Hand-over after the visit to a builder of valve actuators for oil, gas and paint plants.

They need a flameproof brushless servo motor with a holding brake and a resolver. Their present motors stand outside the hazardous area and drive through long shafts, which they want to drop. They would take 600 a year.

**Rating:** 70 mm frame, 0.5 N m continuous, 1.6 N m peak, 7,800 rpm, 380 W at the shaft. It bolts to a 300 x 300 x 12 aluminium plate, in air from -20 to 40 °C.

**Supply:** their drive has a 565 V bus, a 24 V brake output, a thermistor input and an input for a two-pole resolver at 7 V, 10 kHz.

**Safety:** IEC 60079-1, gas group IIB, T4, with a 15 bar routine test of the case. With the supply off, the shaft must hold 1.6 N m. IP65, because paint mist and hoses reach it.

**Shaft load:** 200 N across the middle of the shaft end and 70 N along it. Bearings should last 15,000 h at a mean 3,000 rpm.

**Fits:** pilot 60 j6, 2.5 high; four M5 bolts on a 75 circle, with their heads on the motor's side; shaft end 11 k6 x 23 with a 4 mm key. Power and signals come in two screened cables through M20 x 1.5 flameproof glands.

**Room:** an 80 mm square bay, and 250 mm behind the mounting face, glands included. At most 3 kg, since the actuator's arm carries it. Side plates close the bay once the motor is bolted on; fitters then wire it in place, only from behind. The shaft end must arrive undamaged.

**Cost:** works cost under 900 euros, with modest tooling.

We are a motor maker with turning, milling, grinding, winding, potting and a test bay. Around us are the usual suppliers of castings, forgings, mouldings, extrusions, sheet metal, stampings, printed parts, circuit boards, coatings and catalogue parts.

---

**What the loads ask**

1. **Torque and speed.** 7,800 rpm is 817 rad/s, so 380 W needs 0.47 N m. The 0.5 N m at standstill therefore sizes the copper. The motor drives directly; a gear would add length and play for torque that the frame can give.

2. **Shaft and case.** With bearing centres 90.5 mm apart and the load 26 mm ahead of the front one, the front bearing carries 200 × 116.5 / 90.5 = 257 N and the rear one 57 N. The 15 bar test pushes the rear cover off with 1.5 × π/4 × 61² = 4.4 kN.

**Everything in one line behind a 70 mm square**

3. **Cables leave at the rear.** A wiring box on the side loses: the bay leaves at most 10 mm beside the frame, and a gland stands out 27 mm. From the front come flange, brake, stator, rear bearing, resolver and wiring chamber.

4. **The brake sits at the front.** Its gap is 0.2 mm. Aluminium grows about 13 millionths per kelvin more than the steel shaft. On the rear shield, 102 mm from the locating shoulder, a 60 K rise would shift the gap by 0.08 mm. On the flange, 10 mm away, it shifts by 0.008 mm. The bought permanent-magnet brake holds 2 N m without current. A 70 N push inward beats the 55 N wave spring and moves the shaft back by the front bearing's end play, at most about 0.12 mm, as I estimate for a 6002 with C3 clearance. Set with the shaft forward, the gap would then open to 0.32 mm, yet the brake must hold the valve. So it is to be set to 0.2 mm with the shaft pressed inward (the model's assembly note still says forward, and must be changed); 0.2 - 0.12 - 0.008 = 0.07 mm is left when the spring holds the shaft forward and the case is hot.

**A case that contains a blast**

5. **Housing.** It is extruded 6063-T6, painted. In steel it would weigh 2.3 kg instead of 0.8, most of the 3 kg allowed. A casting needs a costlier tool and risks leaks at 15 bar. Solid bar needs 2.0 kg of metal per piece, the hollow extrusion 1.0 kg; the cost aim settles it. The thinnest wall next to the bore is 3.2 mm, at the rear dowel, and there the test gives 1.5 × 30.5 / 3.2 = 14 MPa. Corner reliefs 40 mm long take the mounting bolts' heads.

6. **Flame joints.** Each spigot runs on plain behind its O-ring: 16 mm at the front with 0.04 mm nominal play, 13.5 mm at the rear with 0.08. Round the shaft a bore of 18 H7 over a 17.75 h6 journal gives 0.25 to 0.28 mm over 13 mm; group IIB allows 0.3. The bore is cut in one pass with the bearing seat, because eccentricity would make the shaft rub. All screw holes are blind to the inside.

7. **Keeping paint and water out.** A fluoroelastomer lip seal runs on a hardened track at 6 m/s. O-rings of 1.5 mm cord, squeezed 23%, close both spigots and the retainer's nose; others lie under the glands.

**Torque from a 33 mm bore**

8. **Stator.** Twelve teeth each carry one coil of 80 turns. The stack is 52 laminations of 0.5 mm, 26 mm long. Half that length would need twice the current, and since the end turns stay, more than twice the copper loss. At an estimated 0.43 N m/A, 0.5 N m takes 1.2 A and 1.6 N m about 4 A. At 7,800 rpm the voltage is 0.43 × 817 / √3 = 203 V between lines; the bus can give about 400.

9. **Heat.** With an estimated 6 ohm a phase, copper loses 3 × 1.2² × 6 = 26 W, and the brake adds 11 W. The wire runs at 13.6 A/mm², so the stator is potted and shrunk 0.08 mm into the housing. A 100 K rise takes 0.067 mm of that, so the resin also keys into two notches in the rear shield. A thermistor bead in each phase trips at 120 °C.

10. **Rotor.** Eight crowned magnets are bonded to an octagonal steel yoke and bound with glass tape, leaving a 0.4 mm gap. At full speed each 4.8 g magnet pulls outward with 0.0048 × 0.0141 × 817² = 45 N. The yoke is pressed on the shaft without a key.

**Shaft and bearings**

11. **One bearing locates, one floats.** The case outgrows the shaft by about 0.07 mm between them, which would load two fixed bearings. The 6002 is clamped in the flange by the retainer; the 6000 slides in the shield against a 55 N wave spring. For the front bearing, P = 0.56 × 257 + 1.7 × 125 = 356 N, and (5,600 / 356)³ is 3,900 million turns, or about 21,500 h at 3,000 rpm. The shaft is stainless 420. At its 10.6 mm undercut 200 N gives 2,300 / 117 = 20 MPa. Four times that, for the sharp groove, is 80 MPa; annealed 420 endures about 250 in rotating bending.

12. **Rear shield.** One turned piece holds rear bearing and resolver, stops the stator and forms the potting's floor, which also keeps brake dust from the resolver. The housing's seats for flange, stator and shield are bored in one chucking, so both bearings line up.

**Wiring from behind**

13. **A passive board.** Spring terminals take the field wires, except the earth, which has its own post; three latching plugs take the motor's leads. Splices would save the board, but could not be reached or remade in the bay. The phases' sleeves and the brake's ducts pass the shield separately. Cable screens end on the glands' cones. With the glands tight, loops in the cores let the cover come 35 mm off; its spigot is 17.5 mm long.

**Making 600 a year**

- Housing: extruded, sawn, bored, milled, painted.
- Flange, retainer, shield, cover: aluminium 6061-T6, turned, then milled or drilled. At 600 a year bar stock needs no tools.
- Shaft: turned, keyways milled, seal track hardened, seats ground in one holding.
- Laminations: 31,200 a year, stamped in a progressive die.
- End plates: moulded in glass-filled PPS, one mould for both ends.
- Slot liners: polyester film, cut and folded hot. Wedges: sawn from PPS profile.
- Yoke: flats milled, then bored. Balance rings, resolver spacer and clamps: turned.
- Shaft cap: moulded polyethylene. Terminal board: etched and soldered. Labels: die-cut film.
- Bought: brake, resolver, bearings, magnets, seals, glands, connectors, screws.

**Assembly**

1. Weld the stack; add end plates and liners; wind; tie in the thermistors; push in the wedges.
2. Thread the leads through the shield; fit sleeves and ducts.
3. Heat the housing, push shield and stator in from the front, and pot.
4. Press balance rings and yoke on the shaft; bond and bind the magnets; balance.
5. Add rear bearing, brake armature, flange with brake body, front bearing, circlip and retainer.
6. Release the brake with 24 V, press the shaft inward, slide the armature hub up to a 0.2 mm feeler and lock its set screws.
7. Lay in the wave spring; guide the rotor in from the front while drawing the brake's leads through their ducts.
8. From the rear fit spacer, resolver, board and plugs; set the resolver to zero through the board and clamp it.
9. Close the cover; fit glands, key, cap and labels.

For wiring, only the cover comes off. For bearings, the board and the resolver's nut come off, the brake's contacts leave their plug, and the rotor draws out forward with the flange.

**Check against the brief**

- Torque, speed, 380 W: to be tested. Estimates on the given plate are 66 °C at the case and 81 °C in the winding. On a bare bracket I expect the rating only up to about 5,500 rpm.
- Drive inputs: met for 203 of about 400 V, 24 V brake, PTC thermistors and two-pole resolver at 7 V, 10 kHz. Whether the brake output gives 11 / 24 = 0.46 A, the buyer must tell us.
- Holding 1.6 N m: to be tested with 70 N pushing the shaft inward, and for rubbing without that push; the brake is rated 2 N m, and under the push its gap is the 0.2 mm that was set.
- Shaft load and bearing life: met, 80 of about 250 MPa in the shaft end's groove and about 21,500 h (15,000 asked) for the front bearing, the harder loaded, under both loads at 3,000 rpm; at a constant 7,800 rpm they would give about 8,000 h.
- Mounting and shaft end: met, with pilot 60 +0.012/-0.007 x 2.5, 5.5 mm holes on 75, shaft end 11 +0.012/+0.001 x 23 and a 4 mm key. Pilot, shaft end, flame bore and journal are gauged on every piece.
- Bay: met, 70.2 of 80 mm over the labels. Length: met, 190 + 27 = 217 of 250 mm.
- Mass: met on an estimate of 2.6 kg; to be weighed.
- IIB, T4 and 15 bar: joint sizes met (paths of 13 mm or more for 12.5, spigot play up to 0.14 mm for 0.2); certificate, pressure and surface, estimated at 66 °C for T4's 135, to be tested.
- IP65 and -20 °C: to be tested.
- Two M20 entries, wiring from behind: met, both M20 x 1.5; with the cover off, the terminals stand 1.6 mm out of the housing.
- Shaft end in transit: the cap covers it; its hold in a dropped carton is to be tested.
- Cost: not costed; prices of pieces, dies and moulds must be added up before release. The extruded housing, the shared mould and the catalogue brake and resolver serve it.

Trade-offs, the first two still open:

- The polyester liner is good for only 130 °C, so it depends on the 120 °C trip. At peak current the bead lags the copper: unless a test shows that the liner stays under 130 °C, it must become a class F film.
- At that trip the wiring chamber may reach 105 °C, and the field cables must bear it; the buyer has yet to confirm that theirs do.
- The long stack and the brake's armature bring the rotor to about 0.5 kg cm², which slows fast reversals.

design.py (build123d, millimetres) builds the pieces and their assembly, and ends with product, the parts list, where each made piece names the folder of its shop programs. Its other words: bodies: what moves as one, the first standing still; joins: how the copies of a body hold; joints: a tree, each at 0 in the pose drawn; loose: taken away before the rest moves; flexible: thin and springy; cables: drawn only; order: each copy with the way it comes from, and how far; show: about six seconds of the product at work; stands: false if it is held, hung or bolted down; mounted: what a wall, door or bench holds; in_place: wound, tied or threaded where it sits; carries: the load of its use; yearly: how many are made in a year; spec: the ratings, loads, sizes and flows of such a product; drives: what moves each axis; tools: tool points with their payload; tolerances: datums, sizes and fits that matter, by piece. Part 1 of 2:

FILE: design.py
"""Flameproof brushless servo motor, 70 mm frame, with holding brake and resolver.

Each piece is built about the motor's axis: z runs rearward from the flange face, and -y is up.
"""
from functools import cache
from math import acos, atan2, cos, degrees, radians, sin, tan

from build123d import *


# ---- Case
FRAME = 70
CORNER_D = 93  # the turned corners of flange and cover
FLANGE_T = 9
HOUSING_END = 160
COVER_END = 190
CORNER_R = 8
GROOVES, GROOVE_PITCH, GROOVE_R, GROOVE_DEPTH = 5, 13, 0.75, 0.5
RELIEF_L, RELIEF_R = 40, 4.5  # room for the heads of the M5 mounting bolts
EDGE, LEAD_IN = 0.3, 0.5

# ---- Mounting face: IEC 60072 flange FF75, pilot 60 j6
PILOT_D, PILOT_H, PILOT_BAND = 60, 2.5, [-0.007, 0.012]
MOUNT_PCD, MOUNT_D = 75, 5.5
MOUNT_XY = MOUNT_PCD / 2 * cos(radians(45))
RELIEF_WALL = MOUNT_XY - RELIEF_R

# ---- Screws: pitch, clearance hole and counterbore by thread size
PITCH = {3: 0.5, 4: 0.7, 5: 0.8}
CLEARANCE = {3: 3.4, 4: 4.5, 5: 5.5}
COUNTERBORE = {3: 5.8, 4: 7.5, 5: 9.5}
DRILL_PAST = 2  # drilled depth beyond a blind thread
FLANGE_SCREW_PCD, FLANGE_SCREW_ANGLE, FLANGE_SCREW_SEAT = 71, 30, 4.3
RETAINER_SCREW_PCD, RETAINER_SCREW_SEAT = 41, 4.2
COVER_SCREW_SEAT = 184.5
CASE_THREAD_L, SMALL_THREAD_L, BRAKE_THREAD_L = 13, 8, 6

# ---- Dowels ISO 2338 3 x 8, which clock flange and cover to the leads
DOWEL_D, DOWEL_L, DOWEL_REAM_D, DOWEL_DRILL_D, DOWEL_SLIP_D, DOWEL_HOLE_L = 3, 8, 2.98, 2.8, 3.3, 5.5
DOWEL = (30.5, -17.5)

# ---- Housing bores; stator and rear shield are shrunk into one seat, which is bored together with the flange's
FRONT_BORE_D, FRONT_BORE_END = 59, 59
STATOR_D, SHIELD_END, SHIELD_SHRINK = 58, 121, 0.06
SHOULDER_BORE_D, EXTRUDED_BORE_D = 56.6, 55
REAR_BORE_D, REAR_BORE_START = 61, 124
MOUTH = 0.8  # lead-in for the O-rings

# ---- Flame paths: IEC 60079-1, over 12.5 long behind each O-ring and round the shaft
FRONT_SPIGOT_L, REAR_SPIGOT_L, SPIGOT_PLAY, COVER_PLAY = 20, 17.5, 0.04, 0.08
FRONT_SPIGOT_END = FLANGE_T + FRONT_SPIGOT_L
ORING_CORD, ORING_GROOVE_W, ORING_GROOVE_DEPTH, ORING_LAND = 1.5, 2.15, 1.15, 1.3
HUB_D, HUB_END = 23.96, 33.5  # the hub also centres the brake
FLAME_BORE_D, FLAME_PLAY = 18, 0.25  # 0.3 at most in group IIB; run-out, heat and load leave 0.07 a side
FLAME_BORE_POSITION = 0.02  # bored in one pass with the bearing's seat

# ---- Front bearing 6002, retainer and lip seal
RECESS_D, RETAINER_FACE, SEAL_MOUTH_D = 53, 1, 24
RECESS_FLOOR, NOSE_PLAY = 7.5, 0.1
RETAINER_DRAW = 0.3  # the back stands clear, so that the nose clamps the bearing at any tolerance
FRONT_BEARING = (15, 32, 9)  # bore, outside, width
FRONT_BEARING_Z = 10
FRONT_BEARING_END = FRONT_BEARING_Z + FRONT_BEARING[2]
ABUTMENT_D, ABUTMENT_L = 28, 1  # the shoulders touch the outer ring only
SEAL_D, SEAL_OVER, SEAL_Z, SEAL_W, SEAL_BACK_D, SEAL_BACK_T = 22, 0.2, 2, 5, 18, 1

# ---- Stator: 12 slots, one needle-wound coil on each tooth
SLOTS, LAMINATIONS, LAMINATION_T = 12, 52, 0.5
STACK_START = 69
STACK_L = LAMINATIONS * LAMINATION_T
STACK_END = STACK_START + STACK_L
STATOR_BORE_D, STATOR_SHRINK = 33, 0.08
TOOTH_W, SLOT_OPENING, SLOT_TOP, SLOT_BOTTOM, SLOT_R, TIP_R = 4.6, 2, 17.6, 25.3, 0.75, 0.3
WELDS, WELD_R, WELD_DEPTH = 3, 1.5, 0.6
END_PLATE_D, END_PLATE_T, GUIDE_W, GUIDE_T, GUIDE_H = 55, 1.5, 4, 1.2, 3
LINER_T, LIP_R = 0.25, 0.5
WEDGE_W, WEDGE_T, WEDGE_WEB = 3.8, 0.6, 0.8
COIL_IN, COIL_OUT, NEEDLE_LANE = 18.5, 24.3, 1.6  # 80 turns, 0.39 over the enamel, fill 70% of a coil's section
TAIL_D, TAIL_IN, TAIL_OUT, LINK_D = 1, 19.2, 23.5, 0.8  # over their sleeves
LINK_Z, LEAD_SLEEVE_Z, TAIL_END = STACK_END + 6.5, STACK_END + 8, STACK_END + 9
PHASE_ANGLES = (240, 270, 300)
POTTING_FRONT, POTTING_REAR = 7, 10
BEAD_D, BEAD_L, BEAD_COIL = 2.2, 4.6, 180  # a thermistor bead lies in each phase's coil opposite its lead
THERMISTOR_R, THERMISTOR_ANGLE = 24.5, 75  # where their common lead leaves

# ---- Rotor: 8 poles
POLES, AIR_GAP, SLEEVE_T, SLEEVE_LAP = 8, 0.4, 0.3, 2
MAGNETS_D = STATOR_BORE_D - 2 * (AIR_GAP + SLEEVE_T)
YOKE_FLATS, YOKE_BORE_D, YOKE_PRESS = 25.6, 16, 0.04
MAGNET_W, MAGNET_CROWN_R, BALANCE_RING_T = 10, 8, 3.5

# ---- Shaft: end 11 k6 x 23 with a DIN 332 M4 centre
SHAFT_END_D, SHAFT_END_L, SHAFT_TAP_L, SHAFT_END_BAND = 11, 23, 10, [0.001, 0.012]
JOURNAL_OVER, SLIP = 0.01, 0.02
OUTPUT_KEY, BRAKE_KEY, KEY_GRIP = (4, 16, 2.5), (6, 14, 3.5), 0.02  # DIN 6885: width, length, depth of the P9 keyway
OUTPUT_KEY_Z, BRAKE_KEY_Z = -SHAFT_END_L / 2, 56.5
COLLAR_D, COLLAR_Z = 19.5, 64
YOKE_SEAT_START = STACK_START - BALANCE_RING_T
YOKE_SEAT_END = STACK_END + BALANCE_RING_T + LEAD_IN
REAR_SHOULDER_D = 14
GROOVE_W, UNDERCUT, CIRCLIP_T = 1.1, 0.2, 1
FRONT_CIRCLIP_D = 14.3  # DIN 471 groove
NUT_D, NUT_PITCH, THREAD_RELIEF_D, THREAD_RELIEF_W, SHAFT_TAIL = 8, 1, 6.5, 2, 140
FRONT_CENTRE_D, REAR_CENTRE_D = 6.7, 2.5

# ---- Brake: on the flange, beside the locating bearing, where heat hardly changes its gap
BRAKE_D, BRAKE_L, BRAKE_BORE_D, BRAKE_GAP = 45, 20, 24, 0.2
BRAKE_FACE = FRONT_SPIGOT_END + BRAKE_L
BRAKE_SCREW_PCD, BRAKE_SCREW_ANGLE, BRAKE_FOOT = 39, 15, 3
BRAKE_SEAT_D, BRAKE_HUB_D, BRAKE_HUB_END, HUB_KEYWAY_DEPTH = 18, 32, 63.2, 2.8
SET_SCREW_Z, SET_SCREW_L = 59.5, 5
BRAKE_OUTLET_ANGLE, BRAKE_OUTLET_R, BRAKE_OUTLET_Z = 75, 25, 33

# ---- Rear shield, floating bearing 6000 and size 15 resolver
SHIELD_FACE, SKIRT_D, SKIRT_BORE_D, BOSS_D, BOSS_Z = STACK_END + POTTING_REAR, 57.7, 55.3, 33, 100
REAR_BEARING = (10, 26, 8)
REAR_BEARING_Z, WAVE_SPRING_H, SHIELD_HOLE_D = 101, 2, 20
REAR_BEARING_END = REAR_BEARING_Z + REAR_BEARING[2]
REAR_SEAT_D = REAR_BEARING[1] + 0.04  # E6: once the shield is shrunk in, the ring still slides at -20 C
CREEP_GROOVE_D, CREEP_GROOVE_Z = 28.5, 104  # an O-ring keeps the ring from creeping when the seat is hot
RESOLVER_D, RESOLVER_BORE_D, RESOLVER_Z, RESOLVER_L, RESOLVER_SLEEVE_D = 37, 9.52, 113, 16, 13
RESOLVER_END = RESOLVER_Z + RESOLVER_L
RESOLVER_RECESS_D = RESOLVER_D + 0.03  # the shield's shrink fit closes it, and the resolver must still turn by hand
SPACER_T, SPACER_BORE_D = RESOLVER_Z - REAR_BEARING_END, 10.1
CLAMP_PCD, CLAMP_ANGLE = 43, 45
CLAMP_D, CLAMP_T, CLAMP_HOLE_D = 8.6, 2.5, 3.2
HEEL_R, CLAMP_RELIEF_W, CLAMP_RELIEF_L, CLAMP_RELIEF_DEPTH = 24.5, 8, 12, 0.5  # each clamp bridges a relief, from the resolver to its heel
TRIM_R, TRIM_ANGLE, TRIM_ARC, TRIM_SLOT_W = 15, 180, 24, 3  # a pin turns the resolver through a slot in the board

# ---- Ways for the leads
DUCT_D, DUCT_BORE_D, DUCT_R, DUCT_ANGLES, DUCT_START = 2, 1.5, 27.2, (60, 90), 45
DUCT_NOTCH_W, SHIELD_NOTCH_W = 2.1, 4
LEAD_SLEEVE_D, LEAD_SLEEVE_BORE_D, SLEEVE_HOLE_D, LEAD_SLEEVE_END, SENSOR_SLEEVE_END = 3, 2, 3.05, 153, 133
SIGNAL_WAY, RESOLVER_WAY, WAY_R, WAY_D, WAY_SLIT = 63, 117, 22.8, 3.5, 1.3  # keyholes in the board

# ---- Wiring chamber
STANDOFF_PCD, STANDOFF_ANGLE, STANDOFF_L = 45, 90, 25  # the live pins stay 3.9 from the shaft
BOARD_D, BOARD_T, BOARD_HOLE_D, SLEEVE_NOTCH_W, EARTH_NOTCH_W, PIN_L = 52, 1.6, 3.2, 3.3, 8, 3.7
BOARD_Z = SHIELD_END + STANDOFF_L
BOARD_TOP = BOARD_Z + BOARD_T
INNER_EARTH, EARTH_POST_L, LUG_TONGUE, LUG_T, LUG_H = (22.3, 0), 30, 6.5, 0.8, 10
EARTH_POST_END = SHIELD_END + EARTH_POST_L
OUTER_EARTH, WASHER_T, CAPTIVE_T, EARTH_SCREW_L = (-30, 0), 0.8, 1.3, 8
CHAMBER_D, CHAMBER_END = 54, 177
GLAND_D, GLAND_PITCH, GLAND_Y, GLAND_L, GLAND_THREAD_L, CABLE_D = 20, 1.5, 16.5, 27, 15, 9

# Connectors: poles, pitch, pin rows, hole, body (length, depth, height)
CONNECTORS = {
    "Power terminal": (3, 7.5, (-2.5, 2.5), 1.1, (19.2, 7.8, 14)),
    "Resolver terminal": (6, 3.5, (-2.5, 2.5), 1.1, (21.7, 7.8, 14)),
    "Auxiliary terminal": (4, 3.5, (-2.5, 2.5), 1.1, (14.7, 7.8, 14)),
    "Motor socket": (3, 7.5, (0,), 1.2, (20, 6, 8)),
    "Resolver socket": (6, 2, (0,), 0.8, (16.1, 4, 5.6)),
    "Auxiliary socket": (4, 2, (0,), 0.8, (12.1, 4, 5.6)),
}
# The phases' copper lies 8.7 from the signals', and 4.3 from the earthed guard track between them.
BOARD_PARTS = {
    "J1": ("Power terminal", 0, -6.7),
    "J2": ("Motor socket", 0, -14.4),
    "J3": ("Resolver terminal", -7.8, 9),
    "J4": ("Resolver socket", -8.2, 16.2),
    "J5": ("Auxiliary terminal", 10.9, 9),
    "J6": ("Auxiliary socket", 6.9, 16.2),
}
GUARD_Y = 1.5
SOCKET_WALL, SOCKET_FLOOR, PLUG_PROUD, PLUG_GRIP = 0.6, 2, 3, 0.06

# ---- Shipping cap: its tapered bore pinches shaft and key by 0.25 to 0.45, and so it goes oval and lies a little toward the key
CAP_D, CAP_TIP_D, CAP_L, CAP_TIP_R, CAP_COLLAR_D, CAP_WALL = 15.2, 14.6, 26.5, 2.5, 18, 1
CAP_MOUTH_D, CAP_BORE_D, CAP_LEAD_IN_R, CAP_OFFSET = 12.6, 12.2, 1, 0.85

# ---- Labels: across, along, where the front edge lies
LABEL_T, LABEL_R = 0.2, 2
HAZARD_LABEL, NOTICE_LABEL, NAMEPLATE = (30, 50, 10), (50, 45, 94), (36, 36, 123.5)

UP = (Align.CENTER, Align.CENTER, Align.MIN)
DOWN = (Align.CENTER, Align.CENTER, Align.MAX)


def level(z):
    return Plane.XY.offset(z)


def polar(radius, angle, aside=0):
    a = radians(angle)
    return radius * cos(a) - aside * sin(a), radius * sin(a) + aside * cos(a)


def circle_of(pcd, count, start=0):
    return [polar(pcd / 2, start + 360 * k / count) for k in range(count)]


MOUNT_HOLES = circle_of(MOUNT_PCD, 4, 45)
FLANGE_SCREWS = circle_of(FLANGE_SCREW_PCD, 4, FLANGE_SCREW_ANGLE)
RETAINER_SCREWS = circle_of(RETAINER_SCREW_PCD, 4)
BRAKE_SCREWS = circle_of(BRAKE_SCREW_PCD, 3, BRAKE_SCREW_ANGLE)
CLAMPS = circle_of(CLAMP_PCD, 3, CLAMP_ANGLE)
STANDOFFS = circle_of(STANDOFF_PCD, 3, STANDOFF_ANGLE)
GLANDS = [(0, -GLAND_Y), (0, GLAND_Y)]
DUCTS = [polar(DUCT_R, angle) for angle in DUCT_ANGLES]
PHASE_LEADS, THERMISTOR_LEAD = [polar(TAIL_OUT, angle) for angle in PHASE_ANGLES], polar(THERMISTOR_R, THERMISTOR_ANGLE)


def broken(corners):
    """(diameter, z) points; a third number chamfers that corner."""
    points = []
    for k, (d, z, *edge) in enumerate(corners):
        if not edge:
            points.append((d, z))
            continue
        for other in (corners[k - 1], corners[(k + 1) % len(corners)]):
            way = Vector((other[0] - d) / 2, other[1] - z).normalized() * edge[0]
            points.append((d + 2 * way.X, z + way.Y))
    return points


def half_section(corners):
    """The sketch of a turned piece."""
    with BuildSketch(Plane.XZ) as section:
        with BuildLine():
            Polyline([(d / 2, z) for d, z in broken(corners)], close=True)
        make_face()
    return section.sketch


def groove(d, floor_d, z, width):
    return [(d, z), (floor_d, z), (floor_d, z + width), (d, z + width)]


def drill_point(d):
    return d / 2 / tan(radians(70))


def tapped_holes(size, places, z, length, way):
    """Blind threads from the face at z; way is 1 rearward, -1 forward."""
    core, bottom = size - PITCH[size], z + way * (length + DRILL_PAST)
    with BuildPart() as hole:
        revolve(half_section([(0, z), (size, z), (size, z + way * length), (core, z + way * length),
                              (core, bottom), (0, bottom + way * drill_point(core))]), Axis.Z)
    return [Pos(*place) * hole.part for place in places]


def dowel_hole(place, z, way, tight):
    """Reamed for the pressed half of a dowel, or drilled for its free half."""
    seat, bottom = z + way * DOWEL_L / 2, z + way * DOWEL_HOLE_L
    wall = [(DOWEL_REAM_D, z), (DOWEL_REAM_D, seat), (DOWEL_DRILL_D, seat), (DOWEL_DRILL_D, bottom)] if tight else [(DOWEL_SLIP_D, z), (DOWEL_SLIP_D, bottom)]
    with BuildPart() as hole:
        revolve(half_section([(0, z), *wall, (0, bottom + way * drill_point(wall[-1][0]))]), Axis.Z)
    return Pos(*place) * hole.part


def screw_holes(size, places, face, seat, end):
    """Counterbored clearance holes from face to end; the head bears at seat."""
    with BuildPart() as hole:
        revolve(half_section([(0, face), (COUNTERBORE[size], face), (COUNTERBORE[size], seat),
                              (CLEARANCE[size], seat), (CLEARANCE[size], end), (0, end)]), Axis.Z)
    return [Pos(*place) * hole.part for place in places]


def ring(bore, outside, z0, z1, inner_edge=EDGE, outer_edge=EDGE):
    return half_section([(bore, z0, inner_edge), (outside, z0, outer_edge), (outside, z1, outer_edge), (bore, z1, inner_edge)])


def notches(radius, angles, width):
    """Slots that are open outward, with their round ends centred at radius."""
    with BuildSketch() as slots:
        for angle in angles:
            with PolarLocations(radius + FRAME / 8, 1, angle):
                SlotCenterToCenter(FRAME / 4, width)
    return slots.sketch


# ======== Case


def housing_section():
    """The extruded section: a grooved square, with a round bore that is machined all along."""
    with BuildSketch() as section:
        RectangleRounded(FRAME, FRAME, CORNER_R)
        with PolarLocations(FRAME / 2 + GROOVE_R - GROOVE_DEPTH, 4), GridLocations(0, GROOVE_PITCH, 1, GROOVES):
            Circle(GROOVE_R, mode=Mode.SUBTRACT)
        Circle(EXTRUDED_BORE_D / 2, mode=Mode.SUBTRACT)
    return section.sketch


HOUSING_FRONT_BORE = [(FRONT_BORE_D + 4, FLANGE_T), (FRONT_BORE_D, FLANGE_T, MOUTH), (FRONT_BORE_D, FRONT_BORE_END),
                      (STATOR_D, FRONT_BORE_END + 2), (STATOR_D, SHIELD_END), (SHOULDER_BORE_D, SHIELD_END),
                      (SHOULDER_BORE_D, REAR_BORE_START + LEAD_IN)]
HOUSING_REAR_BORE = [(REAR_BORE_D + 4, HOUSING_END), (REAR_BORE_D, HOUSING_END, MOUTH), (REAR_BORE_D, REAR_BORE_START)]
CORNER_XY, RELIEF_END = FRAME / 2 - CORNER_R, FLANGE_T + RELIEF_L


def corner_bevel():
    """Breaks the round edge at a relief's end, from groove to groove."""
    with BuildPart() as bevel:
        outside = 2 * (CORNER_R + LEAD_IN)
        revolve(half_section([(2 * (CORNER_R - LEAD_IN), RELIEF_END), (outside, RELIEF_END), (outside, RELIEF_END + 2 * LEAD_IN)]), Axis.Z, 100)
    return Pos(CORNER_XY, CORNER_XY) * Rot(0, 0, -5) * bevel.part


def make_housing():
    with BuildPart() as housing:
        with BuildSketch(level(FLANGE_T)):
            add(housing_section())
        extrude(amount=HOUSING_END - FLANGE_T)
        for bore in (HOUSING_FRONT_BORE, HOUSING_REAR_BORE):
            mouth, floor = bore[0][1], bore[-1][1]
            revolve(half_section([(0, mouth), (bore[1][0] + 2 * MOUTH, mouth), *broken(bore)[2:], (0, floor)]), Axis.Z, mode=Mode.SUBTRACT)
        with BuildSketch(level(FLANGE_T)):
            with GridLocations(FRAME + 2 * RELIEF_WALL, FRAME + 2 * RELIEF_WALL, 2, 2):
                RectangleRounded(FRAME, FRAME, RELIEF_R)
        extrude(amount=RELIEF_L, mode=Mode.SUBTRACT)
        with PolarLocations(0, 4):
            add(corner_bevel(), mode=Mode.SUBTRACT)
        add(tapped_holes(4, FLANGE_SCREWS, FLANGE_T, CASE_THREAD_L, 1), mode=Mode.SUBTRACT)
        add(tapped_holes(5, MOUNT_HOLES, HOUSING_END, CASE_THREAD_L, -1), mode=Mode.SUBTRACT)
        add(dowel_hole(DOWEL, FLANGE_T, 1, tight=True), mode=Mode.SUBTRACT)
        add(dowel_hole(DOWEL, HOUSING_END, -1, tight=True), mode=Mode.SUBTRACT)
    return housing.part


FRONT_SPIGOT_D = FRONT_BORE_D - SPIGOT_PLAY
FRONT_ORING_D, FRONT_ORING_Z = FRONT_BORE_D - 2 * ORING_GROOVE_DEPTH, FLANGE_T + ORING_LAND
RETAINER_NOSE_D = FRONT_BEARING[1] - NOSE_PLAY
NOSE_ORING_SEAT_D, NOSE_ORING_END = RETAINER_NOSE_D + 2 * ORING_GROOVE_DEPTH, RECESS_FLOOR + ORING_GROOVE_W
FLANGE_BORE = [(RECESS_D, -PILOT_H, LEAD_IN), (RECESS_D, RECESS_FLOOR), (NOSE_ORING_SEAT_D, RECESS_FLOOR, EDGE),
               (NOSE_ORING_SEAT_D, NOSE_ORING_END), (FRONT_BEARING[1], NOSE_ORING_END, EDGE),
               (FRONT_BEARING[1], FRONT_BEARING_END), (ABUTMENT_D, FRONT_BEARING_END), (ABUTMENT_D, FRONT_BEARING_END + ABUTMENT_L),
               (FLAME_BORE_D, FRONT_BEARING_END + ABUTMENT_L, EDGE)]


def make_front_flange():
    with BuildPart() as flange:
        revolve(half_section([
            *FLANGE_BORE, (FLAME_BORE_D, HUB_END),
            (HUB_D, HUB_END, LEAD_IN), (HUB_D, FRONT_SPIGOT_END), (FRONT_SPIGOT_D, FRONT_SPIGOT_END, LEAD_IN),
            *groove(FRONT_SPIGOT_D, FRONT_ORING_D, FRONT_ORING_Z, ORING_GROOVE_W)[::-1], (FRONT_SPIGOT_D, FLANGE_T),
            (CORNER_D, FLANGE_T, EDGE), (CORNER_D, 0, EDGE), (PILOT_D, 0), (PILOT_D, -PILOT_H, LEAD_IN)]), Axis.Z)
        Box(FRAME, FRAME, 4 * HUB_END, mode=Mode.INTERSECT)
        with Locations(*MOUNT_HOLES):
            Hole(MOUNT_D / 2)
        add(screw_holes(4, FLANGE_SCREWS, 0, FLANGE_SCREW_SEAT, FLANGE_T), mode=Mode.SUBTRACT)
        add(tapped_holes(3, RETAINER_SCREWS, RECESS_FLOOR, SMALL_THREAD_L, 1), mode=Mode.SUBTRACT)
        add(tapped_holes(3, BRAKE_SCREWS, FRONT_SPIGOT_END, BRAKE_THREAD_L, -1), mode=Mode.SUBTRACT)
        add(dowel_hole(DOWEL, FLANGE_T, -1, tight=False), mode=Mode.SUBTRACT)
    return flange.part


RETAINER_D, RETAINER_BACK = RECESS_D - SPIGOT_PLAY, RECESS_FLOOR - RETAINER_DRAW
SEAL_FLOOR = SEAL_Z + SEAL_W


def make_bearing_retainer():
    """Its rim centres the lip seal; an O-ring round its nose shuts out what passes rim and screws."""
    with BuildPart() as retainer:
        revolve(half_section([
            (SEAL_D, RETAINER_FACE, (SEAL_MOUTH_D - SEAL_D) / 2), (RETAINER_D, RETAINER_FACE, EDGE), (RETAINER_D, RETAINER_BACK, LEAD_IN),
            (RETAINER_NOSE_D, RETAINER_BACK), (RETAINER_NOSE_D, FRONT_BEARING_Z, LEAD_IN), (ABUTMENT_D, FRONT_BEARING_Z),
            (ABUTMENT_D, SEAL_FLOOR + SEAL_BACK_T), (SEAL_BACK_D, SEAL_FLOOR + SEAL_BACK_T), (SEAL_BACK_D, SEAL_FLOOR),
            (SEAL_D, SEAL_FLOOR)]), Axis.Z)
        add(screw_holes(3, RETAINER_SCREWS, RETAINER_FACE, RETAINER_SCREW_SEAT, RETAINER_BACK), mode=Mode.SUBTRACT)
    return retainer.part


SHIELD_D, SPRING_FLOOR = STATOR_D + SHIELD_SHRINK, REAR_BEARING_END + WAVE_SPRING_H
SHIELD_NOTCH_R = DUCT_R + (SHIELD_NOTCH_W - DUCT_NOTCH_W) / 2


@cache
def make_rear_shield():
    """Shut in between the housing's shoulder and the stator, which stops on its skirt. It is the floor of the potting,
    and so parts the wiring chamber from the brake's dust; the rotor and its bearing draw out forward"""
    with BuildPart() as shield:
        revolve(half_section([
            (REAR_SEAT_D, BOSS_Z, LEAD_IN), *groove(REAR_SEAT_D, CREEP_GROOVE_D, CREEP_GROOVE_Z, ORING_GROOVE_W),
            (REAR_SEAT_D, SPRING_FLOOR), (SHIELD_HOLE_D, SPRING_FLOOR), (SHIELD_HOLE_D, RESOLVER_Z), (RESOLVER_RECESS_D, RESOLVER_Z),
            (RESOLVER_RECESS_D, SHIELD_END, EDGE), (SHIELD_D, SHIELD_END, EDGE), (SHIELD_D, SHIELD_FACE + LEAD_IN), (SKIRT_D, SHIELD_FACE),
            (SKIRT_D, STACK_END), (SKIRT_BORE_D, STACK_END, EDGE), (SKIRT_BORE_D, SHIELD_FACE), (BOSS_D, SHIELD_FACE), (BOSS_D, BOSS_Z)]), Axis.Z)
        with BuildSketch(level(STACK_END)):
            add(notches(SHIELD_NOTCH_R, DUCT_ANGLES, SHIELD_NOTCH_W))
            with Locations(*PHASE_LEADS, THERMISTOR_LEAD):
                Circle(SLEEVE_HOLE_D / 2)
        extrude(amount=SHIELD_END - STACK_END, mode=Mode.SUBTRACT)
        with BuildSketch(level(SHIELD_END)):
            with PolarLocations(HEEL_R - CLAMP_RELIEF_W / 2, len(CLAMPS), CLAMP_ANGLE):
                SlotOverall(CLAMP_RELIEF_L, CLAMP_RELIEF_W, rotation=90)
        extrude(amount=-CLAMP_RELIEF_DEPTH, mode=Mode.SUBTRACT)
        add(tapped_holes(3, CLAMPS + STANDOFFS, SHIELD_END, SMALL_THREAD_L, -1), mode=Mode.SUBTRACT)
        add(tapped_holes(4, [INNER_EARTH], SHIELD_END, SMALL_THREAD_L, -1), mode=Mode.SUBTRACT)
    return shield.part


REAR_SPIGOT_D, REAR_SPIGOT_START = REAR_BORE_D - COVER_PLAY, HOUSING_END - REAR_SPIGOT_L
REAR_ORING_D, REAR_ORING_Z = REAR_BORE_D - 2 * ORING_GROOVE_DEPTH, HOUSING_END - ORING_LAND - ORING_GROOVE_W


def make_rear_cover():
    with BuildPart() as cover:
        revolve(half_section([
            (0, CHAMBER_END), (CHAMBER_D, CHAMBER_END), (CHAMBER_D, REAR_SPIGOT_START, LEAD_IN), (REAR_SPIGOT_D, REAR_SPIGOT_START, LEAD_IN),
            *groove(REAR_SPIGOT_D, REAR_ORING_D, REAR_ORING_Z, ORING_GROOVE_W), (REAR_SPIGOT_D, HOUSING_END),
            (CORNER_D, HOUSING_END, EDGE), (CORNER_D, COVER_END, LEAD_IN), (0, COVER_END)]), Axis.Z)
        Box(FRAME, FRAME, COVER_END, align=UP, mode=Mode.INTERSECT)
        add(screw_holes(5, MOUNT_HOLES, COVER_END, COVER_SCREW_SEAT, HOUSING_END), mode=Mode.SUBTRACT)
        add(tapped_holes(4, [OUTER_EARTH], COVER_END, SMALL_THREAD_L, -1), mode=Mode.SUBTRACT)
        add(dowel_hole(DOWEL, HOUSING_END, 1, tight=False), mode=Mode.SUBTRACT)
        with BuildSketch(level(CHAMBER_END)):
            with Locations(*GLANDS):
                Circle(GLAND_D / 2)  # cable entries M20 x 1.5, EN 60423
        extrude(amount=COVER_END - CHAMBER_END, mode=Mode.SUBTRACT)
    return cover.part


# ======== Rotor

END_SEAT_D = SHAFT_END_D + JOURNAL_OVER
FRONT_JOURNAL_D, REAR_JOURNAL_D = FRONT_BEARING[0] + JOURNAL_OVER, REAR_BEARING[0] + JOURNAL_OVER
FLAME_JOURNAL_D, YOKE_SEAT_D = FLAME_BORE_D - FLAME_PLAY, YOKE_BORE_D + YOKE_PRESS
HUB_SEAT_D, RESOLVER_SEAT_D = BRAKE_SEAT_D - SLIP, RESOLVER_BORE_D - SLIP
REAR_JOURNAL_END, THREAD_RELIEF_Z = RESOLVER_Z - LEAD_IN, RESOLVER_END - LEAD_IN
# Middle, floor, width and length
KEYWAYS = [(z, d / 2 - depth, width - KEY_GRIP, length)
           for z, d, (width, length, depth) in ((OUTPUT_KEY_Z, SHAFT_END_D, OUTPUT_KEY), (BRAKE_KEY_Z, BRAKE_SEAT_D, BRAKE_KEY))]
# Wheel run-outs at the ground shoulders, circlip groove and thread relief: floor diameter, front edge, width
SHAFT_GROOVES = [
    (SHAFT_END_D - 2 * UNDERCUT, -GROOVE_W, GROOVE_W),
    (FRONT_CIRCLIP_D, FRONT_BEARING_Z - GROOVE_W, GROOVE_W),
    (FRONT_BEARING[0] - 2 * UNDERCUT, FRONT_BEARING_END - GROOVE_W, GROOVE_W),
    (BRAKE_SEAT_D - 2 * UNDERCUT, COLLAR_Z - GROOVE_W, GROOVE_W),
    (YOKE_BORE_D - 2 * UNDERCUT, YOKE_SEAT_START, GROOVE_W),
    (REAR_BEARING[0] - 2 * UNDERCUT, REAR_BEARING_Z, GROOVE_W),
    (THREAD_RELIEF_D, THREAD_RELIEF_Z, THREAD_RELIEF_W),
]
SHAFT_STEPS = [
    (END_SEAT_D, -SHAFT_END_L, LEAD_IN), (END_SEAT_D, 0), (FRONT_JOURNAL_D, 0, LEAD_IN), (FRONT_JOURNAL_D, FRONT_BEARING_END),
    (FLAME_JOURNAL_D, FRONT_BEARING_END, EDGE), (FLAME_JOURNAL_D, BRAKE_FACE - 1), (HUB_SEAT_D, BRAKE_FACE), (HUB_SEAT_D, COLLAR_Z),
    (COLLAR_D, COLLAR_Z), (COLLAR_D, YOKE_SEAT_START), (YOKE_SEAT_D, YOKE_SEAT_START), (YOKE_SEAT_D, YOKE_SEAT_END),
    (REAR_SHOULDER_D, REAR_BEARING_Z), (REAR_JOURNAL_D, REAR_BEARING_Z), (REAR_JOURNAL_D, REAR_JOURNAL_END - LEAD_IN),
    (RESOLVER_SEAT_D, REAR_JOURNAL_END), (RESOLVER_SEAT_D, THREAD_RELIEF_Z, EDGE), (NUT_D, THREAD_RELIEF_Z), (NUT_D, SHAFT_TAIL, MOUTH)]


def centre_depth(d):
    return d / 2 / tan(radians(30))


def make_shaft():
    with BuildPart() as shaft:
        revolve(half_section([(0, centre_depth(FRONT_CENTRE_D) - SHAFT_END_L), (FRONT_CENTRE_D, -SHAFT_END_L), *SHAFT_STEPS,
                              (REAR_CENTRE_D, SHAFT_TAIL), (0, SHAFT_TAIL - centre_depth(REAR_CENTRE_D))]), Axis.Z)
        for floor_d, z, width in SHAFT_GROOVES:
            revolve(half_section(groove(COLLAR_D + 1, floor_d, z, width)), Axis.Z, mode=Mode.SUBTRACT)
        for z, floor, width, length in KEYWAYS:
            with BuildSketch(Plane.XZ.offset(floor)):
                with Locations((0, z)):
                    SlotOverall(length, width, rotation=90)
            extrude(amount=COLLAR_D / 2, mode=Mode.SUBTRACT)
        add(tapped_holes(4, [(0, 0)], -SHAFT_END_L, SHAFT_TAP_L, 1), mode=Mode.SUBTRACT)
    return shaft.part


def make_rotor_yoke():
    with BuildPart() as yoke:
        with BuildSketch():
            RegularPolygon(YOKE_FLATS / 2, POLES, major_radius=False, rotation=180 / POLES)
            Circle(YOKE_BORE_D / 2, mode=Mode.SUBTRACT)
        extrude(amount=STACK_L)
        chamfer(yoke.edges().filter_by(GeomType.CIRCLE), LEAD_IN)
    return yoke.part


def make_balance_ring():
    with BuildPart() as balance:
        revolve(ring(YOKE_BORE_D, MAGNETS_D, 0, BALANCE_RING_T), Axis.Z)
    return balance.part


def magnet_section():
    """Crowned, which brings the cogging down to 2% of the rated torque."""
    with BuildSketch() as section:
        with Locations((MAGNETS_D / 2 - MAGNET_CROWN_R, 0)):
            Circle(MAGNET_CROWN_R)
        with Locations((YOKE_FLATS / 2, 0)):
            Rectangle(MAGNET_W, MAGNET_W, align=(Align.MIN, Align.CENTER), mode=Mode.INTERSECT)
    return section.sketch


def make_magnet():
    with BuildPart() as magnet:
        extrude(magnet_section(), amount=STACK_L)
    return magnet.part


def make_magnet_sleeve():
    """The banding, with the epoxy that fills the valleys between the magnets."""
    with BuildPart() as sleeve:
        with BuildSketch():
            Circle(MAGNETS_D / 2 + SLEEVE_T)
            RegularPolygon(YOKE_FLATS / 2, POLES, major_radius=False, rotation=180 / POLES, mode=Mode.SUBTRACT)
            with PolarLocations(0, POLES):
                add(magnet_section(), mode=Mode.SUBTRACT)
        extrude(amount=STACK_L)
        with BuildSketch(level(-SLEEVE_LAP), level(STACK_L)):
            Circle(MAGNETS_D / 2 + SLEEVE_T)
            Circle(MAGNETS_D / 2 + SLIP, mode=Mode.SUBTRACT)
        extrude(amount=SLEEVE_LAP)
    return sleeve.part


# ======== Stator

HALF_PITCH = 180 / SLOTS


def slot_half_width(x):
    """Half the width of a slot between parallel teeth, x out along its middle."""
    return x * tan(radians(HALF_PITCH)) - TOOTH_W / 2 / cos(radians(HALF_PITCH))


def slot_corners():
    """One slot along +x, from inside the bore and back: (x, y, radius)."""
    side = [(STATOR_BORE_D / 2 - 1, SLOT_OPENING / 2, TIP_R), (SLOT_TOP, SLOT_OPENING / 2, TIP_R),
            (SLOT_TOP, slot_half_width(SLOT_TOP), TIP_R), (SLOT_BOTTOM, slot_half_width(SLOT_BOTTOM), SLOT_R)]
    return [(x, -y, r) for x, y, r in side] + side[::-1]


def toothed_ring(outside, bore):
    """With a notch behind two of the teeth, for the brake's ducts."""
    with BuildSketch() as slot:
        Polygon(*[corner[:2] for corner in slot_corners()], align=None)
        for x, y, radius in slot_corners():
            fillet(slot.vertices().sort_by_distance((x, y, 0))[0], radius)
    with BuildSketch() as section:
        Circle(outside / 2)
        Circle(bore / 2, mode=Mode.SUBTRACT)
        with PolarLocations(0, SLOTS, HALF_PITCH):
            add(slot.sketch, mode=Mode.SUBTRACT)
        add(notches(DUCT_R, DUCT_ANGLES, DUCT_NOTCH_W), mode=Mode.SUBTRACT)
    return section.sketch


WELD_GROOVES = circle_of(STATOR_D + 2 * (WELD_R - WELD_DEPTH), WELDS)


def make_lamination():
    with BuildPart() as lamination:
        with BuildSketch():
            add(toothed_ring(STATOR_D + STATOR_SHRINK, STATOR_BORE_D))
            with Locations(*WELD_GROOVES):
                Circle(WELD_R, mode=Mode.SUBTRACT)
        extrude(amount=LAMINATION_T)
    return lamination.part


POTTING_BORE_D = STATOR_BORE_D + 2 * AIR_GAP


def coil_guides(z):
    """Two on each tooth, which keep the end turns in place."""
    with BuildSketch(level(z)) as guides:
        for radius in (COIL_IN - GUIDE_T / 2 - 0.1, COIL_OUT + GUIDE_T / 2 + 0.1):
            with PolarLocations(radius, SLOTS):
                RectangleRounded(GUIDE_T, GUIDE_W, EDGE)
    return guides.sketch


@cache
def make_end_plate():
    """Insulates the stack's end; its teeth have no tips."""
    with BuildPart() as plate:
        with BuildSketch():
            add(toothed_ring(END_PLATE_D, POTTING_BORE_D))
            with PolarLocations(SLOT_TOP, SLOTS, HALF_PITCH):
                Trapezoid(2 * slot_half_width(SLOT_TOP + 1), 2, 90 - HALF_PITCH, rotation=90, mode=Mode.SUBTRACT)
        extrude(amount=END_PLATE_T)
        extrude(coil_guides(END_PLATE_T), amount=GUIDE_H)
    return plate.part


LINER_L = STACK_L + 2 * END_PLATE_T


@cache
def make_slot_liner():
    """Covers the slot's floor and walls, and with its lips the undersides of the tooth tips."""
    top, bottom, wall = SLOT_TOP + LINER_T, SLOT_BOTTOM - LINER_T, LINER_T / cos(radians(HALF_PITCH))
    side = [(SLOT_BOTTOM, slot_half_width(SLOT_BOTTOM), SLOT_R), (SLOT_TOP, slot_half_width(SLOT_TOP), LIP_R),
            (SLOT_TOP, SLOT_OPENING / 2, 0), (top, SLOT_OPENING / 2, 0),
            (top, slot_half_width(top) - wall, LIP_R - LINER_T), (bottom, slot_half_width(bottom) - wall, SLOT_R - LINER_T)]
    corners = side + [(x, -y, radius) for x, y, radius in side[::-1]]
    with BuildPart() as liner:
        with BuildSketch() as section:
            Polygon(*[corner[:2] for corner in corners], align=None)
            for x, y, radius in corners:
                if radius:
                    fillet(section.vertices().sort_by_distance((x, y, 0))[0], radius)
        extrude(amount=LINER_L)
    return liner.part


def wedge_section():
    top, bottom = SLOT_TOP + LINER_T, SLOT_BOTTOM - LINER_T
    with BuildSketch() as section:
        with Locations((top, 0)):
            RectangleRounded(WEDGE_T, WEDGE_W, 0.2, align=(Align.MIN, Align.CENTER))
            RectangleRounded(bottom - top, WEDGE_WEB, 0.2, align=(Align.MIN, Align.CENTER))
    return section.sketch


def make_slot_wedge():
    """Pushed into the needle's lane: its head shuts the slot over the liner's lips, and its web parts the two phases."""
    with BuildPart() as wedge:
        extrude(wedge_section(), amount=LINER_L)
    return wedge.part


COIL_WINDOW, BEAD_R = TOOTH_W + 2 * LINER_T, (TAIL_IN + TAIL_OUT) / 2


def coil_build(radius):
    """How thick a coil lies on its tooth."""
    return radius * tan(radians(HALF_PITCH)) - NEEDLE_LANE / 2 / cos(radians(HALF_PITCH)) - COIL_WINDOW / 2


BEAD_Z = STACK_END + END_PLATE_T + coil_build(BEAD_R)


def bead(angle):
    """Sunk to its middle in the end turn of the coil at that angle."""
    with BuildPart() as pill:
        with Locations((*polar(BEAD_R, angle), BEAD_Z)):
            Cylinder(BEAD_D / 2, BEAD_L, rotation=(90, angle, 0))
    return pill.part


@cache
def make_phase_winding():
    """Four coils in series, a quarter turn apart, with their sleeved links and tails; the turns are drawn as one solid"""
    middle = STACK_START + STACK_L / 2
    with BuildPart() as coil:
        for radius in (COIL_IN, COIL_OUT):
            build = coil_build(radius)
            with BuildSketch(Plane.YZ.offset(radius)):
                with Locations((0, middle)):
                    RectangleRounded(COIL_WINDOW + 2 * build, LINER_L + 2 * build, build)
        loft()
        with Locations((COIL_IN, 0, middle)):
            Box(STATOR_D, COIL_WINDOW, LINER_L, mode=Mode.SUBTRACT)
    with BuildPart() as link:
        with BuildLine(level(LINK_Z)) as path:
            ThreePointArc(polar(TAIL_IN, 0), polar(BEAD_R, 45), polar(TAIL_OUT, 90))
        with BuildSketch(Plane(path.line @ 0, z_dir=path.line % 0)):
            Circle(LINK_D / 2)
        sweep()
    root = STACK_END + END_PLATE_T + 1
    with BuildPart() as winding:
        with PolarLocations(0, 4):
            add(coil.part)
        for k in range(4):
            for radius, is_lead in ((TAIL_OUT, k == 0), (TAIL_IN, False)):
                with Locations((*polar(radius, 90 * k), root)):
                    Cylinder(TAIL_D / 2, (TAIL_END if is_lead else LINK_Z + TAIL_D / 2) - root, align=UP)
        with PolarLocations(0, 3, 0, 270):
            add(link.part)
        add(bead(BEAD_COIL), mode=Mode.SUBTRACT)
    return winding.part


@cache
def make_thermistor():
    """Three beads in series, one in each phase, with their sleeved wires."""
    first, last = PHASE_ANGLES[0] + BEAD_COIL, PHASE_ANGLES[-1] + BEAD_COIL
    wire_z, lead_d = BEAD_Z + 0.55, 1.2
    with BuildPart() as thermistor:
        with BuildSketch(Plane.XZ.rotated((0, 0, first))):
            with Locations((BEAD_R, wire_z)):
                Circle(LINK_D / 2)
        revolve(axis=Axis.Z, revolution_arc=last - first)
        add([bead(angle + BEAD_COIL) for angle in PHASE_ANGLES])
        with BuildSketch(Plane.YZ.rotated((0, 0, THERMISTOR_ANGLE)).offset(BEAD_R)):
            with Locations((0, wire_z)):
                Circle(0.3)
        extrude(amount=THERMISTOR_R - BEAD_R)
        with Locations((*THERMISTOR_LEAD, BEAD_Z)):
            Cylinder(lead_d / 2, TAIL_END - BEAD_Z, align=UP)
    return thermistor.part


def potting(bore, z0, z1, guides_z):
    """Resin round the end turns. It is drawn in under vacuum, and also fills the slots, where it is left out"""
    with BuildPart() as resin:
        with BuildSketch(level(z0)):
            Circle(STATOR_D / 2)
            Circle(bore / 2, mode=Mode.SUBTRACT)
            with Locations(*DUCTS):
                Circle(DUCT_D / 2 + SLIP, mode=Mode.SUBTRACT)
        extrude(amount=z1 - z0)
        extrude(coil_guides(guides_z), amount=GUIDE_H, mode=Mode.SUBTRACT)
        for angle in PHASE_ANGLES:
            add(Rot(0, 0, angle) * make_phase_winding(), mode=Mode.SUBTRACT)
    return resin.part


def make_front_potting():
    return potting(POTTING_BORE_D, STACK_START - POTTING_FRONT, STACK_START - END_PLATE_T, STACK_START - END_PLATE_T - GUIDE_H)


def make_rear_potting():
    """It keys into the notches of the shield's skirt, and so holds the stator when the shrink fit is hot.
    Its bore is the stator's, through which the mandrel draws out; the mandrel's end seals on the shield's boss."""
    start = STACK_END + END_PLATE_T
    with BuildPart() as resin:
        add(potting(STATOR_BORE_D, start, SHIELD_FACE, start))
        with BuildSketch(level(start)):
            Circle(STATOR_D)
            Circle(SKIRT_BORE_D / 2, mode=Mode.SUBTRACT)
            add(notches(SHIELD_NOTCH_R, DUCT_ANGLES, SHIELD_NOTCH_W), mode=Mode.SUBTRACT)
        extrude(amount=POTTING_REAR, mode=Mode.SUBTRACT)
        with Locations(*[(*place, LEAD_SLEEVE_Z) for place in (*PHASE_LEADS, THERMISTOR_LEAD)]):
            Cylinder(SLEEVE_HOLE_D / 2, POTTING_REAR, align=UP, mode=Mode.SUBTRACT)
        add(make_thermistor(), mode=Mode.SUBTRACT)
    return resin.part


# ======== Brake and resolver


def make_brake_magnet():
    with BuildPart() as magnet:
        revolve(half_section([(BRAKE_BORE_D, BRAKE_FACE, EDGE), *[(d, BRAKE_FACE - deep) for d, deep in ((28, 0), (28, 0.5), (32, 0.5), (32, 0))],
                              (BRAKE_D, BRAKE_FACE, EDGE), (BRAKE_D, FRONT_SPIGOT_END, EDGE), (BRAKE_BORE_D, FRONT_SPIGOT_END, LEAD_IN)]), Axis.Z)
        with BuildSketch(level(BRAKE_FACE)):
            with PolarLocations(BRAKE_SCREW_PCD / 2 + 3, 3, BRAKE_SCREW_ANGLE):
                SlotCenterToCenter(6, COUNTERBORE[3] + 0.2)
        extrude(amount=BRAKE_FOOT - BRAKE_L, mode=Mode.SUBTRACT)
        with Locations(*[(*place, BRAKE_FACE) for place in BRAKE_SCREWS]):
            Hole(CLEARANCE[3] / 2, BRAKE_L)
        with Locations((*polar(BRAKE_OUTLET_R - 0.5, BRAKE_OUTLET_ANGLE), BRAKE_OUTLET_Z)):
            Box(5, 6, 3, rotation=(0, 0, BRAKE_OUTLET_ANGLE), align=DOWN)  # lead outlet
    return magnet.part


KEY_TOP = BRAKE_SEAT_D / 2 - BRAKE_KEY[2] + BRAKE_KEY[0]
SET_SCREWS = [(-90, KEY_TOP), (0, HUB_SEAT_D / 2)]  # one on the key, one on the shaft: angle, and radius of the tip


def make_brake_armature():
    """Hub, flat spring and armature plate, drawn released; without current the plate lies on the magnet"""
    face, plate_bore = BRAKE_FACE + BRAKE_GAP, 26
    with BuildPart() as armature:
        revolve(half_section([
            (BRAKE_SEAT_D, BRAKE_HUB_END, EDGE), (BRAKE_HUB_D, BRAKE_HUB_END, EDGE), (BRAKE_HUB_D, face + 6.5), (38, face + 6.5, EDGE), (38, face + 3.5),
            (35, face + 3.5), (35, face + 3), (BRAKE_D, face + 3, EDGE), (BRAKE_D, face), (plate_bore, face), (plate_bore, face + 3.5),
            (BRAKE_SEAT_D, face + 3.5, EDGE)]), Axis.Z)
        with Locations((0, -BRAKE_SEAT_D / 2, face)):
            Box(BRAKE_KEY[0], 2 * HUB_KEYWAY_DEPTH, BRAKE_HUB_END - face, align=UP, mode=Mode.SUBTRACT)  # DIN 6885 keyway
        for angle, _ in SET_SCREWS:
            with BuildSketch(Plane.YZ.rotated((0, 0, angle))):
                with Locations((0, SET_SCREW_Z)):
                    Circle(2)  # M4
            extrude(amount=BRAKE_HUB_D, mode=Mode.SUBTRACT)
    return armature.part


def make_resolver_stator():
    """Its clamping step lies flush with the shield; a hole in its end takes the setting pin."""
    with BuildPart() as stator:
        revolve(half_section([(20.6, RESOLVER_Z), (RESOLVER_D - SLIP, RESOLVER_Z, LEAD_IN), (RESOLVER_D - SLIP, SHIELD_END),
                              (34, SHIELD_END), (34, RESOLVER_END, LEAD_IN), (20.6, RESOLVER_END)]), Axis.Z)
        with Locations((*polar(TRIM_R, TRIM_ANGLE), RESOLVER_END)):
            Hole(1, 2)
    return stator.part


def make_resolver_rotor():
    with BuildPart() as rotor:
        revolve(half_section([(RESOLVER_BORE_D, RESOLVER_Z, EDGE), (RESOLVER_SLEEVE_D, RESOLVER_Z), (RESOLVER_SLEEVE_D, RESOLVER_Z + 1), (20, RESOLVER_Z + 1),
                              (20, RESOLVER_END - 1), (RESOLVER_SLEEVE_D, RESOLVER_END - 1), (RESOLVER_SLEEVE_D, RESOLVER_END), (RESOLVER_BORE_D, RESOLVER_END)]), Axis.Z)
    return rotor.part


def make_resolver_spacer():
    """Ground to the length that brings the resolver's rotor level with its stator."""
    with BuildPart() as spacer:
        with BuildSketch():
            Circle(RESOLVER_SLEEVE_D / 2)
            Circle(SPACER_BORE_D / 2, mode=Mode.SUBTRACT)
        extrude(amount=SPACER_T)
    return spacer.part


def make_resolver_clamp():
    """It bears on the resolver's step and, as far from its screw on the other side, on the shield."""
    with BuildPart() as clamp:
        Cylinder(CLAMP_D / 2, CLAMP_T, align=UP)
        Hole(CLAMP_HOLE_D / 2)
    return clamp.part


# ======== Terminal board


def poles_of(kind):
    poles, pitch = CONNECTORS[kind][:2]
    return [(k - (poles - 1) / 2) * pitch for k in range(poles)]


def pins_of(kind):
    return [(x, y) for x in poles_of(kind) for y in CONNECTORS[kind][2]]


def board_outline():
    """Notches hold the phases' sleeves, and keyholes the thin leads, clear of the cover's spigot.
    A key reaches the clamp screws through holes, and a pin the resolver through a slot."""
    with BuildSketch() as outline:
        Circle(BOARD_D / 2)
        add(notches(TAIL_OUT, PHASE_ANGLES, SLEEVE_NOTCH_W), mode=Mode.SUBTRACT)
        add(notches(INNER_EARTH[0], [0], EARTH_NOTCH_W), mode=Mode.SUBTRACT)
        add(notches(WAY_R, (SIGNAL_WAY, RESOLVER_WAY), WAY_SLIT), mode=Mode.SUBTRACT)
        with Locations(polar(WAY_R, SIGNAL_WAY), polar(WAY_R, RESOLVER_WAY)):
            Circle(WAY_D / 2, mode=Mode.SUBTRACT)
        with Locations(*CLAMPS):
            Circle(BOARD_HOLE_D / 2, mode=Mode.SUBTRACT)
        with BuildLine(mode=Mode.PRIVATE):
            trim = CenterArc((0, 0), TRIM_R, TRIM_ANGLE - TRIM_ARC / 2, TRIM_ARC)
        SlotArc(trim, TRIM_SLOT_W, mode=Mode.SUBTRACT)
    return outline.sketch


def make_terminal_board():
    with BuildPart() as board:
        with BuildSketch():
            add(board_outline())
            with Locations(*STANDOFFS):
                Circle(BOARD_HOLE_D / 2, mode=Mode.SUBTRACT)
            for kind, x, y in BOARD_PARTS.values():
                with Locations((x, y)), Locations(*pins_of(kind)):
                    Circle(CONNECTORS[kind][3] / 2, mode=Mode.SUBTRACT)
        extrude(amount=BOARD_T)
    return board.part

def plug_section(kind, grip=0):
    """A plug's section, with the rib that keys it."""
    length, depth, _ = CONNECTORS[kind][4]
    with BuildSketch(level(SOCKET_FLOOR)) as section:
        Rectangle(length - 2 * SOCKET_WALL + grip, depth - 2 * SOCKET_WALL + grip)
        Rectangle(length / 3, depth / 2, align=(Align.CENTER, Align.MAX))
    return section.sketch


def make_connector(kind):
    """A spring terminal with its wire entries, or a keyed socket, on z = 0; pushers, latches and contacts are left out"""
    _, pitch, _, hole, (length, depth, height) = CONNECTORS[kind]
    with BuildPart() as connector:
        Box(length, depth, height, align=UP)
        with Locations(*pins_of(kind)):
            Cylinder(hole / 2 - 0.03, PIN_L, align=DOWN)
        if kind.endswith("socket"):
            extrude(plug_section(kind), amount=height, mode=Mode.SUBTRACT)
        else:
            with Locations(*[(x, 0, height) for x in poles_of(kind)]):
                Hole(min(pitch - 0.9, 3) / 2, 3)
    return connector.part


def make_plug(kind):
    with BuildPart() as plug:
        extrude(plug_section(kind, PLUG_GRIP), amount=CONNECTORS[kind][4][2] + PLUG_PROUD - SOCKET_FLOOR)
        chamfer(plug.edges().group_by(Axis.Z)[0], 0.2)
    return plug.part


# ======== Cap and labels


def make_shaft_cap():
    with BuildPart() as cap:
        with BuildSketch(Plane.XZ) as section:
            Polygon((0, -CAP_L), (CAP_TIP_D / 2, -CAP_L), (CAP_D / 2, -CAP_WALL), (CAP_COLLAR_D / 2, -CAP_WALL), (CAP_COLLAR_D / 2, 0),
                    (CAP_MOUTH_D / 2, 0), (CAP_BORE_D / 2, CAP_WALL - CAP_L), (0, CAP_WALL - CAP_L), align=None)
            for corner, radius in (((CAP_TIP_D / 2, -CAP_L), CAP_TIP_R), ((CAP_BORE_D / 2, CAP_WALL - CAP_L), CAP_TIP_R - CAP_WALL),
                                   ((CAP_D / 2, -CAP_WALL), 0.8), ((CAP_MOUTH_D / 2, 0), CAP_LEAD_IN_R)):
                fillet(section.vertices().sort_by_distance(corner)[0], radius)
        revolve(axis=Axis.Z)
    return cap.part


def label(size):
    with BuildPart() as film:
        with BuildSketch():
            RectangleRounded(size[0], size[1], LABEL_R)
        extrude(amount=LABEL_T)
    return film.part


def make_hazard_label():
    return label(HAZARD_LABEL)


def make_notice_label():
    return label(NOTICE_LABEL)


def make_nameplate():
    return label(NAMEPLATE)


# ======== Standard parts


def make_cap_screw(d, length):
    """ISO 4762."""
    head, key = {3: (5.5, 2.5), 4: (7, 3), 5: (8.5, 4)}[d]
    with BuildPart() as screw:
        revolve(half_section([(0, -length), (d, -length, 0.12 * d), (d, 0), (head, 0), (head, d, 0.09 * d), (0, d)]), Axis.Z)
        with BuildSketch(level(d)):
            RegularPolygon(key / 2, 6, major_radius=False)
        extrude(amount=-0.55 * d, mode=Mode.SUBTRACT)
    return screw.part


def make_earth_screw():
    """DIN 6900: its plain and spring washers are captive, and are drawn in one with it"""
    with BuildPart() as screw:
        add(Pos(0, 0, CAPTIVE_T) * make_cap_screw(4, EARTH_SCREW_L))
        Cylinder(4, CAPTIVE_T, align=UP)
    return screw.part


def make_set_screw():
    """ISO 4026 M4."""
    with BuildPart() as screw:
        revolve(half_section([(0, -SET_SCREW_L), (4, -SET_SCREW_L, 0.48), (4, 0), (0, 0)]), Axis.Z)
        with BuildSketch():
            RegularPolygon(1, 6, major_radius=False)
        extrude(amount=-2, mode=Mode.SUBTRACT)
    return screw.part


def make_dowel():
    with BuildPart() as dowel:
        Cylinder(DOWEL_D / 2, DOWEL_L, align=UP)
        chamfer(dowel.edges().filter_by(GeomType.CIRCLE), EDGE)
    return dowel.part


def make_washer(bore, outside, thickness):
    with BuildPart() as washer:
        Cylinder(outside / 2, thickness, align=UP)
        Hole(bore / 2)
    return washer.part


NUT_WASHER_T, NUT_H = 1.6, 8
BALL_R, RACEWAY, FRONT_RING_D, REAR_RING_D = 2.38, 0.8, 20.4, 15.1


def make_resolver_nut():
    """DIN 980 V M8 x 1: its squeezed crown locks it."""
    with BuildPart() as nut:
        with BuildSketch():
            RegularPolygon(6.5, 6, major_radius=False)
        extrude(amount=NUT_H)
        revolve(half_section([(NUT_D, 0), (12.5, 0), (15.1, 0.8), (15.1, NUT_H - 2.5), (10.5, NUT_H), (NUT_D, NUT_H)]), Axis.Z, mode=Mode.INTERSECT)
    return nut.part


def make_inner_ring(bearing, shoulder_d):
    bore, _, width = bearing
    with BuildPart() as race:
        revolve(ring(bore, shoulder_d, 0, width), Axis.Z)
        with Locations((0, 0, width / 2)):
            Torus(shoulder_d / 2 + BALL_R - RACEWAY, BALL_R + 0.02, mode=Mode.SUBTRACT)
    return race.part


def make_outer_ring(bearing, shoulder_d):
    """With its shields; the row of balls is drawn as one ring"""
    _, outside, width = bearing
    with BuildPart() as race:
        revolve(ring(shoulder_d + 0.6, outside, 0, width), Axis.Z)
        with Locations((0, 0, width / 2)):
            Torus(shoulder_d / 2 + BALL_R - RACEWAY, BALL_R)
    return race.part


def make_circlip(groove_d, back):
    """DIN 471, as it sits in its groove; back is its width opposite the gap."""
    with BuildPart() as clip:
        with BuildSketch():
            with Locations((0, -back / 4)):
                Circle(groove_d / 2 + 0.75 * back)
            with Locations((0, groove_d / 2 + 1.2)):
                RectangleRounded(7, 4.2, 1.2)
                with GridLocations(4, 0, 2, 1), Locations((0, 0.5)):
                    Circle(0.85, mode=Mode.SUBTRACT)
                Rectangle(1, 8, mode=Mode.SUBTRACT)
            Circle(groove_d / 2, mode=Mode.SUBTRACT)
        extrude(amount=CIRCLIP_T)
    return clip.part


def make_key(size):
    """DIN 6885 A."""
    width, length, _ = size
    with BuildPart() as key:
        with BuildSketch(Plane.XZ):
            SlotOverall(length, width, rotation=90)
        extrude(amount=width)
        chamfer(key.edges().filter_by(Plane.XZ), 0.2)
    return key.part


def make_wave_spring():
    """One turn with three waves; its crests are drawn a little into seat and bearing, which it presses."""
    strip, width, mean_r, bite = 0.3, 3, 11.2, 0.15
    with BuildPart() as spring:
        for angle in range(5, 360, 10):
            lift = (WAVE_SPRING_H - strip + 2 * bite) / 2 * sin(radians(3 * angle))
            with BuildSketch(Plane.XZ.rotated((0, 0, angle))):
                with Locations((mean_r, WAVE_SPRING_H / 2 + lift)):
                    Rectangle(width, strip)
        loft()
    return spring.part


def make_lip_seal():
    """Rubber-covered and oversize for its bore, with the lip toward the bearing."""
    shaft, outside = FRONT_BEARING[0], SEAL_D + SEAL_OVER
    with BuildPart() as seal:
        revolve(half_section([(shaft + 0.8, 0), (outside, 0), (outside, SEAL_W, EDGE), (SEAL_D - 2, SEAL_W), (SEAL_D - 2, 1.2), (shaft + 2.4, 1.2),
                              (shaft + 3, SEAL_W - 0.7), (shaft + 1, SEAL_W - 0.7), (shaft - 0.3, SEAL_W - 1.4), (shaft + 0.8, 1.5)]), Axis.Z)
    return seal.part


def make_o_ring(inside_d, gap=ORING_GROOVE_DEPTH):
    """Drawn round, in the middle of the radial gap that it fills; the sealing grooves squeeze it by 23%, the rear bearing's by 17%."""
    with BuildPart() as o_ring:
        Torus((inside_d + gap) / 2, ORING_CORD / 2)
    return o_ring.part
